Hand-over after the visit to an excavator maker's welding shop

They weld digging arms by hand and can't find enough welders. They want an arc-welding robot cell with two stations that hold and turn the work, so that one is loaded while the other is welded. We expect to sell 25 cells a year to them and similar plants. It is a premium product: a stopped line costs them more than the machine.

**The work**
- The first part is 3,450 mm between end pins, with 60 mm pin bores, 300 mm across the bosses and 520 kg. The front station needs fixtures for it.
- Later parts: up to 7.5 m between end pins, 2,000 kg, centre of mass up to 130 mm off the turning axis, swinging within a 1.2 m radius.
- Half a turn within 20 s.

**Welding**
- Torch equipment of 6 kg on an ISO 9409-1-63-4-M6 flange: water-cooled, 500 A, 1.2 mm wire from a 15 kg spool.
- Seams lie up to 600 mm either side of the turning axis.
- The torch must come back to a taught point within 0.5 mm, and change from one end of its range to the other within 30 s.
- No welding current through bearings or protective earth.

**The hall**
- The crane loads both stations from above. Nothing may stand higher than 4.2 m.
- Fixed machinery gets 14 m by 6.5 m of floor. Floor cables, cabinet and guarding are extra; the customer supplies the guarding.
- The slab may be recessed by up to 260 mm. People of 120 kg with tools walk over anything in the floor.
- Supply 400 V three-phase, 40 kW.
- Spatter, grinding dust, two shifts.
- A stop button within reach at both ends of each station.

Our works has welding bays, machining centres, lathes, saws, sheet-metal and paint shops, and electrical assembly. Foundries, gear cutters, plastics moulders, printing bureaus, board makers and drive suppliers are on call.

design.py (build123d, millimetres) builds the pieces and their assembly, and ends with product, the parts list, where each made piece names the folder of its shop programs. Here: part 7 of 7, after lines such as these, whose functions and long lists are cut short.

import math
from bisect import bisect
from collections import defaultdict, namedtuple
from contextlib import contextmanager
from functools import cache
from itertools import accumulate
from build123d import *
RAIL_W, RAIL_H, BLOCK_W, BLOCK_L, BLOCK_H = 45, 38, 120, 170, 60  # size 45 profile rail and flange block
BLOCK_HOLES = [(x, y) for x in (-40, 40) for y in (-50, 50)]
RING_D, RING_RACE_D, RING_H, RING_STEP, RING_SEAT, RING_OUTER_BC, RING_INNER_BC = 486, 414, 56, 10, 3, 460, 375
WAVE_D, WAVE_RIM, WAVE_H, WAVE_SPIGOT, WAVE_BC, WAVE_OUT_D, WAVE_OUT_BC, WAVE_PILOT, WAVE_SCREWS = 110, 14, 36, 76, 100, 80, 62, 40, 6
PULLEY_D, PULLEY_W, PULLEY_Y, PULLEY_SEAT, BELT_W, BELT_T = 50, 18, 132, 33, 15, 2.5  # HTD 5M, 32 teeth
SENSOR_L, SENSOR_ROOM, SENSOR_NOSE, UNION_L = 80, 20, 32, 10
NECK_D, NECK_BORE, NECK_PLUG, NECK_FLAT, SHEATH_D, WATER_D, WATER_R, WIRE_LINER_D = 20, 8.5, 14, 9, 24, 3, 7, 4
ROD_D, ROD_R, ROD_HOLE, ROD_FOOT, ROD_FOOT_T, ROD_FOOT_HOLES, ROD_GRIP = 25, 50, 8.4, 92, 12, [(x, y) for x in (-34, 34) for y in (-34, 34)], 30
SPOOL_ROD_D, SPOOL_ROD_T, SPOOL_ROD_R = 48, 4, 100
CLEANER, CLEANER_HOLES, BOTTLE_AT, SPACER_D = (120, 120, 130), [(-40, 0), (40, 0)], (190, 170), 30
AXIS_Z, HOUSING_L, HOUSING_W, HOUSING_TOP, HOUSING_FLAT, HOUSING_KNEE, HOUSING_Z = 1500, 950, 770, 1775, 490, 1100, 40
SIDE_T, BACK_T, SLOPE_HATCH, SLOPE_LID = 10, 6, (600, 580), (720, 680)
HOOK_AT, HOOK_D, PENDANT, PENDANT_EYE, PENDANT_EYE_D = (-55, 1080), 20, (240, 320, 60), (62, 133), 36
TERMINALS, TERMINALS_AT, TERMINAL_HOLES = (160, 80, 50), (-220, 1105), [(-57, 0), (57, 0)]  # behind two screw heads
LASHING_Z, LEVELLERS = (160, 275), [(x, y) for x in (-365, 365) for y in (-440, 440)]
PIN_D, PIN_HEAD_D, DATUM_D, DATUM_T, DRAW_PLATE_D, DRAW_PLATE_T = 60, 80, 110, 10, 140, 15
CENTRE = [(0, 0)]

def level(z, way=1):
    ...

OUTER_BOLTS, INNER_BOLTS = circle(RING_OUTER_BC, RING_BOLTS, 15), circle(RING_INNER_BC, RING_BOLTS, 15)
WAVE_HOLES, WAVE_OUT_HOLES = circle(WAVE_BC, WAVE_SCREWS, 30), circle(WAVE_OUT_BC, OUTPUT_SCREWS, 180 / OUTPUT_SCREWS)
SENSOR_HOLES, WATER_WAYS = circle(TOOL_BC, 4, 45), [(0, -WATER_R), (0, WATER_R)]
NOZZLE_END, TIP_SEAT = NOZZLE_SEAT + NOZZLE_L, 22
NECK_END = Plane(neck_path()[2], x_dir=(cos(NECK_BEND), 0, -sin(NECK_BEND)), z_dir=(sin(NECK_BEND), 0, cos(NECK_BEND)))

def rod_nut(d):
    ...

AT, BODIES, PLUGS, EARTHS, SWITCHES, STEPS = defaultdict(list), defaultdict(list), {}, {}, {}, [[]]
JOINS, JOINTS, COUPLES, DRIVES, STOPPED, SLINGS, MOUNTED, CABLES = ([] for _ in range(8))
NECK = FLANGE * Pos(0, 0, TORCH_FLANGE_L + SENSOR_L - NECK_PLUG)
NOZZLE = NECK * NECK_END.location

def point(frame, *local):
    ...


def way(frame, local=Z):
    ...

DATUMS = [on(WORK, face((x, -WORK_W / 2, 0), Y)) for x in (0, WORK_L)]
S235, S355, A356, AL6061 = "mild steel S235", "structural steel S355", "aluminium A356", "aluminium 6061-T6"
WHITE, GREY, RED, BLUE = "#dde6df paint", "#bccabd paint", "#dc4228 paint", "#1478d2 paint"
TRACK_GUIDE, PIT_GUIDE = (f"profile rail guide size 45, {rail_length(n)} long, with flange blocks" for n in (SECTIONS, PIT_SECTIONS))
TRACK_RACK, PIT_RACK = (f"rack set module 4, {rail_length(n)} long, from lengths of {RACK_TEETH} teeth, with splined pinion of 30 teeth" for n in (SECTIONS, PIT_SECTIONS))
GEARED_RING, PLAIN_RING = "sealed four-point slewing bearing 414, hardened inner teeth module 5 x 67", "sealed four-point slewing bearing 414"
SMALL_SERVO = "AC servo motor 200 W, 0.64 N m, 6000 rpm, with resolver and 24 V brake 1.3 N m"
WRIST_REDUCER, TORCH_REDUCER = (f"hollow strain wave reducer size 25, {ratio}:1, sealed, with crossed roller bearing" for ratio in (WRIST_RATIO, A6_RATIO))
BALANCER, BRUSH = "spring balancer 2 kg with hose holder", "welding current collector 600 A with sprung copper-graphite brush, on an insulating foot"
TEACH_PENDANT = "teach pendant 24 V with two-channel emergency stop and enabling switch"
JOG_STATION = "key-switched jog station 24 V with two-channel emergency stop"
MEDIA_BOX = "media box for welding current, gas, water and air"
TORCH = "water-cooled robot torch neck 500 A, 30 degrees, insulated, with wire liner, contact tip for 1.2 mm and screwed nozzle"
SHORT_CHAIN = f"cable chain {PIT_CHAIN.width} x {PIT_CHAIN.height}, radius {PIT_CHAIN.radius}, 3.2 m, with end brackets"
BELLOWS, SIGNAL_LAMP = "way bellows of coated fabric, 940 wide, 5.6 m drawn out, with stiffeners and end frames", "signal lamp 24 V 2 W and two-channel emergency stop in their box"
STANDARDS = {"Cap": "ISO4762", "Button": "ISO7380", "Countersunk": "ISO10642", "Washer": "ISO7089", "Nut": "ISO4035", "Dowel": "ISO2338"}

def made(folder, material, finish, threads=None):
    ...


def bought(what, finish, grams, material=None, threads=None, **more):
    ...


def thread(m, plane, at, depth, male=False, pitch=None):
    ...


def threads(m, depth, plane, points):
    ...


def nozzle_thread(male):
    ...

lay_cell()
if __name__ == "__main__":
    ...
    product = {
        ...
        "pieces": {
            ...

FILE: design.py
            "Bearing carrier": made("bearing_carrier", AL6061, "aluminium"),
            "A5 shaft": made("a5_shaft", "alloy steel 42CrMo4", "steel"),
            "Short liner": made("short_liner", "stainless steel 304", "steel"),
            "Wrist grip": bought("slit cable grommet 2 x 7 in 26, gripping", "black rubber", 6, "rubber NBR"),
            "Motor plate": made("motor_plate", S235, "zinc steel"),
            "Small servo stator": bought(SMALL_SERVO, "black paint", 700),
            "Small servo rotor": bought(SMALL_SERVO, "steel", 220),
            "Small servo brake": bought(SMALL_SERVO, "black paint", 300),
            "Small servo resolver": bought(SMALL_SERVO, "black plastic", 100),
            "Motor pulley": bought("toothed pulley HTD 5M, 32 teeth, clamp hub 11", "aluminium", 90, AL6061),
            "Reducer pulley": bought(f"toothed pulley HTD 5M, 32 teeth, clamp hub {PULLEY_SEAT}", "aluminium", 55, AL6061),
            "Belt": bought("toothed belt HTD 620-5M-15", "black rubber", 30, "rubber"),
            "Belt cover": made("belt_cover", "PA12", RED),
            "Wrist": made("wrist", A356, WHITE),
            "Torch circular spline": bought(TORCH_REDUCER, "steel", 850),
            "Torch flexspline": bought(TORCH_REDUCER, "steel", 480, threads=threads(5, 13, level(WAVE_H), WAVE_OUT_HOLES)),
            "Torch wave generator": bought(TORCH_REDUCER, "steel", 220),
            "Wrist lid": made("wrist_lid", S235, WHITE),
            "Wrist cap": made("wrist_cap", AL6061, "aluminium"),
            "Hose cuff": bought("swivel cuff for a hose of 34", "black rubber", 22, "rubber NBR"),
            "Torch flange": made("torch_flange", AL6061, "aluminium"),
            "Shock sensor": bought("insulating torch mount with shock sensor, 24 V switch, ISO 9409-1-63-4-M6", "black plastic", 700, threads=[thread(SENSOR_NOSE, level(SENSOR_L), (0, 0), UNION_L + 2, True, 1.5)]),
            "Torch neck": bought(TORCH, "copper", 330, "copper", [thread(12, NECK_END, (0, 0), 12), thread(NECK_D, NECK_END, (0, 0), NECK_PLUG, True, 1.5)]),
            "Neck sheath": bought(TORCH, "black plastic", 35, "PPS-GF40"),
            "Union nut": bought(TORCH, "black plastic", 15, "PPS-GF40", [thread(SENSOR_NOSE, level(NECK_PLUG + 2), (0, 0), UNION_L + 2, pitch=1.5)]),
            "Wire liner": bought(TORCH, "steel", 15),
            "Contact tip": bought(TORCH, "copper", 45, "copper", [thread(12, level(0), (0, 0), 10, male=True)]),
            "Nozzle insulator": bought(TORCH, "white ceramic", 15, "ceramic", [thread(NECK_D, level(0), (0, 0), NECK_PLUG, pitch=1.5), nozzle_thread(True)]),
            "Gas nozzle": bought(TORCH, "copper", 100, "copper", [nozzle_thread(False)]),
            "Feeder tray": made("feeder_tray", S235, WHITE),
            "Wire feeder": bought("four-roll wire feeder 42 V", "#232b38 plastic", 6600),
            "Media box": bought(MEDIA_BOX, WHITE, 2500),
            "Valve coil": bought(MEDIA_BOX, "black plastic", 250),
            "Rod foot": made("rod_foot", S235, WHITE),
            "Hose rod": made("hose_rod", S355, WHITE),
            "Spring balancer": bought(BALANCER, "#6f8796 paint", 700, threads=[thread(8, rod_nut(ROD_D), (0, 0), 10)]),
            "Hose holder": bought(BALANCER, "#d9c550 plastic", 120),
            "Spool rod": made("spool_rod", S355, WHITE),
            "Wire spool": bought("welding wire 1.2 mm, 15 kg spool in its dust case", "#1b2230 plastic", 17000, threads=[thread(8, rod_nut(SPOOL_ROD_D), (0, 0), 10)]),
            "Cleaner spacer": made("cleaner_spacer", S235, WHITE),
            "Cleaner front": made("cleaner_front", S235, WHITE),
            "Cleaner hood": made("cleaner_hood", S235, WHITE),
            "Torch cleaner": bought("nozzle cleaner 24 V with wire cutter", "#3a4448 paint", 3500, threads=threads(6, 12, level(0, -1), CLEANER_HOLES)),
            "Spray bottle": bought("anti-spatter bottle, 0.2 l", "#7fb2c4 plastic", 230, "HDPE"),
            "Junction box": bought("terminal box IP65 for the arm harness", WHITE, 3500),
            "Headstock base": made("headstock_base", S355, WHITE, threads(16, HOUSING_Z, level(HOUSING_Z), LEVELLERS)),
            "Headstock front": made("headstock_front", S355, WHITE),
            "Housing back": made("housing_back", S235, WHITE),
            "Headstock near side": made("headstock_near_side", S235, WHITE, [thread(8, level(SIDE_T), HOOK_AT, SIDE_T)]),
            "Headstock far side": made("headstock_far_side", S235, WHITE),
            "Gear guard": made("gear_guard", S235, WHITE),
            "Housing grommet": bought("slit cable grommet 60 in 70", "black rubber", 22, "rubber NBR"),
            "Housing lid": made("housing_lid", S235, WHITE),
            "Terminal block": bought("covered terminal block 690 V 24 A", "#8d938c plastic", 400, threads=threads(8, 14, level(0, -1), TERMINAL_HOLES)),
            "Lamp box": bought(SIGNAL_LAMP, "#c4402e paint", 600),
            "Lamp lens": bought(SIGNAL_LAMP, "#f6a63a plastic", 30),
            "Headstock stop button": bought(SIGNAL_LAMP, "red plastic", 30),
            "Guard strip": made("guard_strip", S235, RED),
            "Brush insulator": bought(BRUSH, "brown plastic", 80, "phenolic laminate"),
            "Brush holder": bought(BRUSH, "brass", 450),
            "Return brush": bought(BRUSH, "#6b4a3a plastic", 300),
            "Socket plate": made("socket_plate", S235, RED),
            "Pendant hook": made("pendant_hook", S235, "zinc steel", [thread(8, level(0), (0, 0), SIDE_T + 2, male=True)]),
            "Pendant": bought(TEACH_PENDANT, "#dfe4e2 plastic", 1500),
            "Pendant screen": bought(TEACH_PENDANT, "#6f9fd8 plastic", 150),
            "Stop button": bought(TEACH_PENDANT, "red plastic", 30),
            "Pit sleeper": made("pit_sleeper", S235, GREY),
            "Pit beam": made("pit_beam", S235, GREY),
            "Cover guide": made("cover_guide", S235, GREY),
            "Pit end": made("pit_end", S235, GREY),
            "Pit tray": made("pit_tray", S235, GREY),
            "Chain rest": made("chain_rest", S235, GREY),
            "Pit post": made("pit_post", S235, GREY),
            "Pit rail": bought(PIT_GUIDE, "steel", 81000),
            "Pit block": bought(PIT_GUIDE, "steel", 2800, threads=threads(12, 22, level(BLOCK_H), BLOCK_HOLES)),
            "Pit rack": bought(PIT_RACK, "blackened steel", 83000),
            "Tailstock slide": made("tailstock_slide", S355, WHITE),
            "Tailstock front": made("tailstock_front", S355, WHITE),
            "Tailstock side": made("tailstock_side", S235, WHITE),
            "Cover bar": made("cover_bar", S235, WHITE),
            "Tailstock back": made("tailstock_back", S235, WHITE),
            "Stop dog": made("stop_dog", S355, WHITE),
            "Toe plate": made("toe_plate", S235, GREY),
            "Front chain": bought(SHORT_CHAIN, "black plastic", 700, "PA6-GF30"),
            "Front chain run": bought(SHORT_CHAIN, "black plastic", 4100, "PA6-GF30"),
            "Rear chain": bought(SHORT_CHAIN, "black plastic", 4300, "PA6-GF30"),
            "Rear chain run": bought(SHORT_CHAIN, "black plastic", 500, "PA6-GF30"),
            "Pit pinion": bought(PIT_RACK, "blackened steel", 3100),
            "Jog box": bought(JOG_STATION, "#c4402e paint", 1500),
            "Tailstock stop button": bought(JOG_STATION, "red plastic", 30),
            "Plain outer ring": bought(PLAIN_RING, "blackened steel", 16000),
            "Plain inner ring": bought(PLAIN_RING, "steel", 15000, threads=threads(12, 24, level(RING_H), INNER_BOLTS)),
            "Tailstock faceplate": made("tailstock_faceplate", S355, "#5c5f60 paint"),
            "Pit cover F": made("pit_cover_f", S235, GREY),
            "Pit cover E": made("pit_cover_e", S235, GREY),
            "Pit cover D": made("pit_cover_d", S235, GREY),
            "Pit cover C": made("pit_cover_c", S235, GREY),
            "Pit cover B": made("pit_cover_b", S235, GREY),
            "Pit cover A": made("pit_cover_a", S235, GREY),
            "Cover lip": made("cover_lip", S235, GREY),
            "Front bellows": bought(BELLOWS, "#10182c fabric", 18000, "fabric"),
            "Rear bellows": bought(BELLOWS, "#10182c fabric", 18000, "fabric"),
            "Headstock faceplate": made("headstock_faceplate", S355, "#5c5f60 paint"),
            "Ring insulator": made("ring_insulator", "phenolic laminate", "brown plastic"),
            "Insulating cup": bought("insulating cup bush for M12, of hard laminate", "brown plastic", 8, "phenolic laminate"),
            "Slip ring": made("slip_ring", "copper", "copper"),
            "Work socket": bought("welding cable socket 600 A", "brass", 460, "brass C360", threads(12, 24, level(0, -1), CENTRE)),
            "Work clamp": bought("pot magnet with a copper contact, welding earth clamp 600 A", "zinc steel", 1100),
            "Head fixture": made("head_fixture", S355, BLUE),
            "Head cheek": made("head_cheek", S355, BLUE),
            "Cheek rib": made("cheek_rib", S355, BLUE),
            "Fixture bar": made("fixture_bar", S355, BLUE),
            "Datum bush": made("datum_bush", "alloy steel 42CrMo4", "blackened steel"),
            "Draw plate": made("draw_plate", S355, BLUE),
            "Tail fixture": made("tail_fixture", S355, BLUE),
            "Tail cheek": made("tail_cheek", S355, BLUE),
            "Excavator arm": bought("excavator arm, the work", "#7d6a5a paint", 520000, S355, prop=True),
            "Work pin": made("work_pin", "alloy steel 42CrMo4", "blackened steel"),
            **{name: {"bought": f"{STANDARDS[name.split()[0]]} {name.split()[-1]}"} for name in AT if name.split()[0] in STANDARDS},  # all that ride on an axis are set with thread lock
        },
        "bodies": {"floor": BODIES["floor"], **BODIES},
        "joins": JOINS,
        "joints": JOINTS,
        "couples": COUPLES,
        "drives": DRIVES,
        # The tail pin takes the idle spindle round
        "loops": [{"between": ["front spindle", "tail pin"], "at": point(DATUMS[1], 0, 0, -DATUM_T), "axis": way(DATUMS[1])}],
        "stops": STOPPED,
        "slings": SLINGS,
        "tools": [{"on": "Gas nozzle-1", "at": point(NOZZLE, 0, 0, NOZZLE_END), "payload_kg": 6}],
        "order": STEPS[0],
        "stands": False,  # anchored to the hall's floor at FLOOR_Z, and to the floors of two pits; it works behind the customer's guarding
        "mounted": MOUNTED,  # on two levels of one concrete floor
        "beside": ["Excavator arm-2"],  # the next work piece, which lies on the hall's floor

        # Supply rails. The controller's cabinet is left out; the cables end where they come from it.
        #   400 V three-phase, 32 A: mains cable to the welding set, whose cooler pumps the torch water.
        #   560 V drive link: one servo drive a motor in the cabinet; power cables and orange leads (2 kW 16 A, 1 kW 8 A, wrist 3 A at peak).
        #   24 V, 20 A: a brake output of each drive, in the orange leads; gas valve, cleaner, sensor board, lamps and pendant, in the signal cables.
        #   Resolvers: the feedback input of each drive, by the green leads and the signal cables, which run apart from the power cables as far as A6.
        #   The drives count the motors' turns on a battery. The arm's count is set at its zero marks, that of the other axes at their limit switches.
        #   Limit switches and jog stations: inputs of the controller, by the signal cables. A tailstock moves only while the key of its jog station is turned.
        #   Shock sensor and nozzle touch: in the torch hose to the feeder, by the media box and the elbow's signal cable to the sensor board, and on to two inputs. The touch signal returns by the work, the red cable and the source's interface.
        #   The cabinet fuses each rail. Every motor and the welding set have an earth core in their lead; track, headstocks, pit beds and tailstocks each have an earth wire and a stud.
        #   Gas: valve box, media box, feeder, torch hose, neck, nozzle. Water: cooler, media box, torch hose, down the neck and back.
        #   Welding, 500 A: source, media box, feeder, torch hose, neck, contact tip; back by work clamp, slip ring, brush and the red cable. All four faceplates are insulated from their bearings, so the circuit touches no earthed frame.
        #   42 V, 6 A: from the source's control socket by a lead of its own, with the speed command and the tacho's cores, to the media box and the feeder.
        #   Five stop buttons, each with two channels to a safety input: the pendant's, with the enabling switch, in its cable; each headstock's in its signal cable; each tailstock's in the jog station's cable.
        #   Each cuts all drives, drops the brakes and stops the arc.
        "cables": CABLES,
        "carries": [{"on": ["Work pin-1", "Work pin-2"], "newtons": 20000}],
        "spec": {"grams": 12000000, "volts": 400, "watts": 40000,
                 "flows": [{"of": "shielding gas", "bar": 0.2, "in": point(NECK, 3, 0, -20), "out": point(NOZZLE, 6, 0, NOZZLE_END - 4), "bore": 2},
                           {"of": "water", "bar": 3, "in": point(NECK, *WATER_WAYS[1], 5), "out": point(NECK, *WATER_WAYS[0], 5), "bore": 2.5}]},
        "show": [
            {"move": {"track": -700, "A2": 2, "A3": 1}, "seconds": 2, "steady": True},
            {"move": {"A2": -25, "A3": 10, "A5": -40}, "seconds": 0.6},
            {"move": {"track": -100, "slew": 25, "A1": 40, "A4": 70, "A6": 360, "work": 20}, "seconds": 1.7},
            {"move": {"track": 0, "slew": 0, "A1": 0, "A4": 0, "A6": 0, "work": 0}, "seconds": 1.7},
            {"move": {"A2": 0, "A3": 0, "A5": 0}, "seconds": 0.6},
        ],
    }
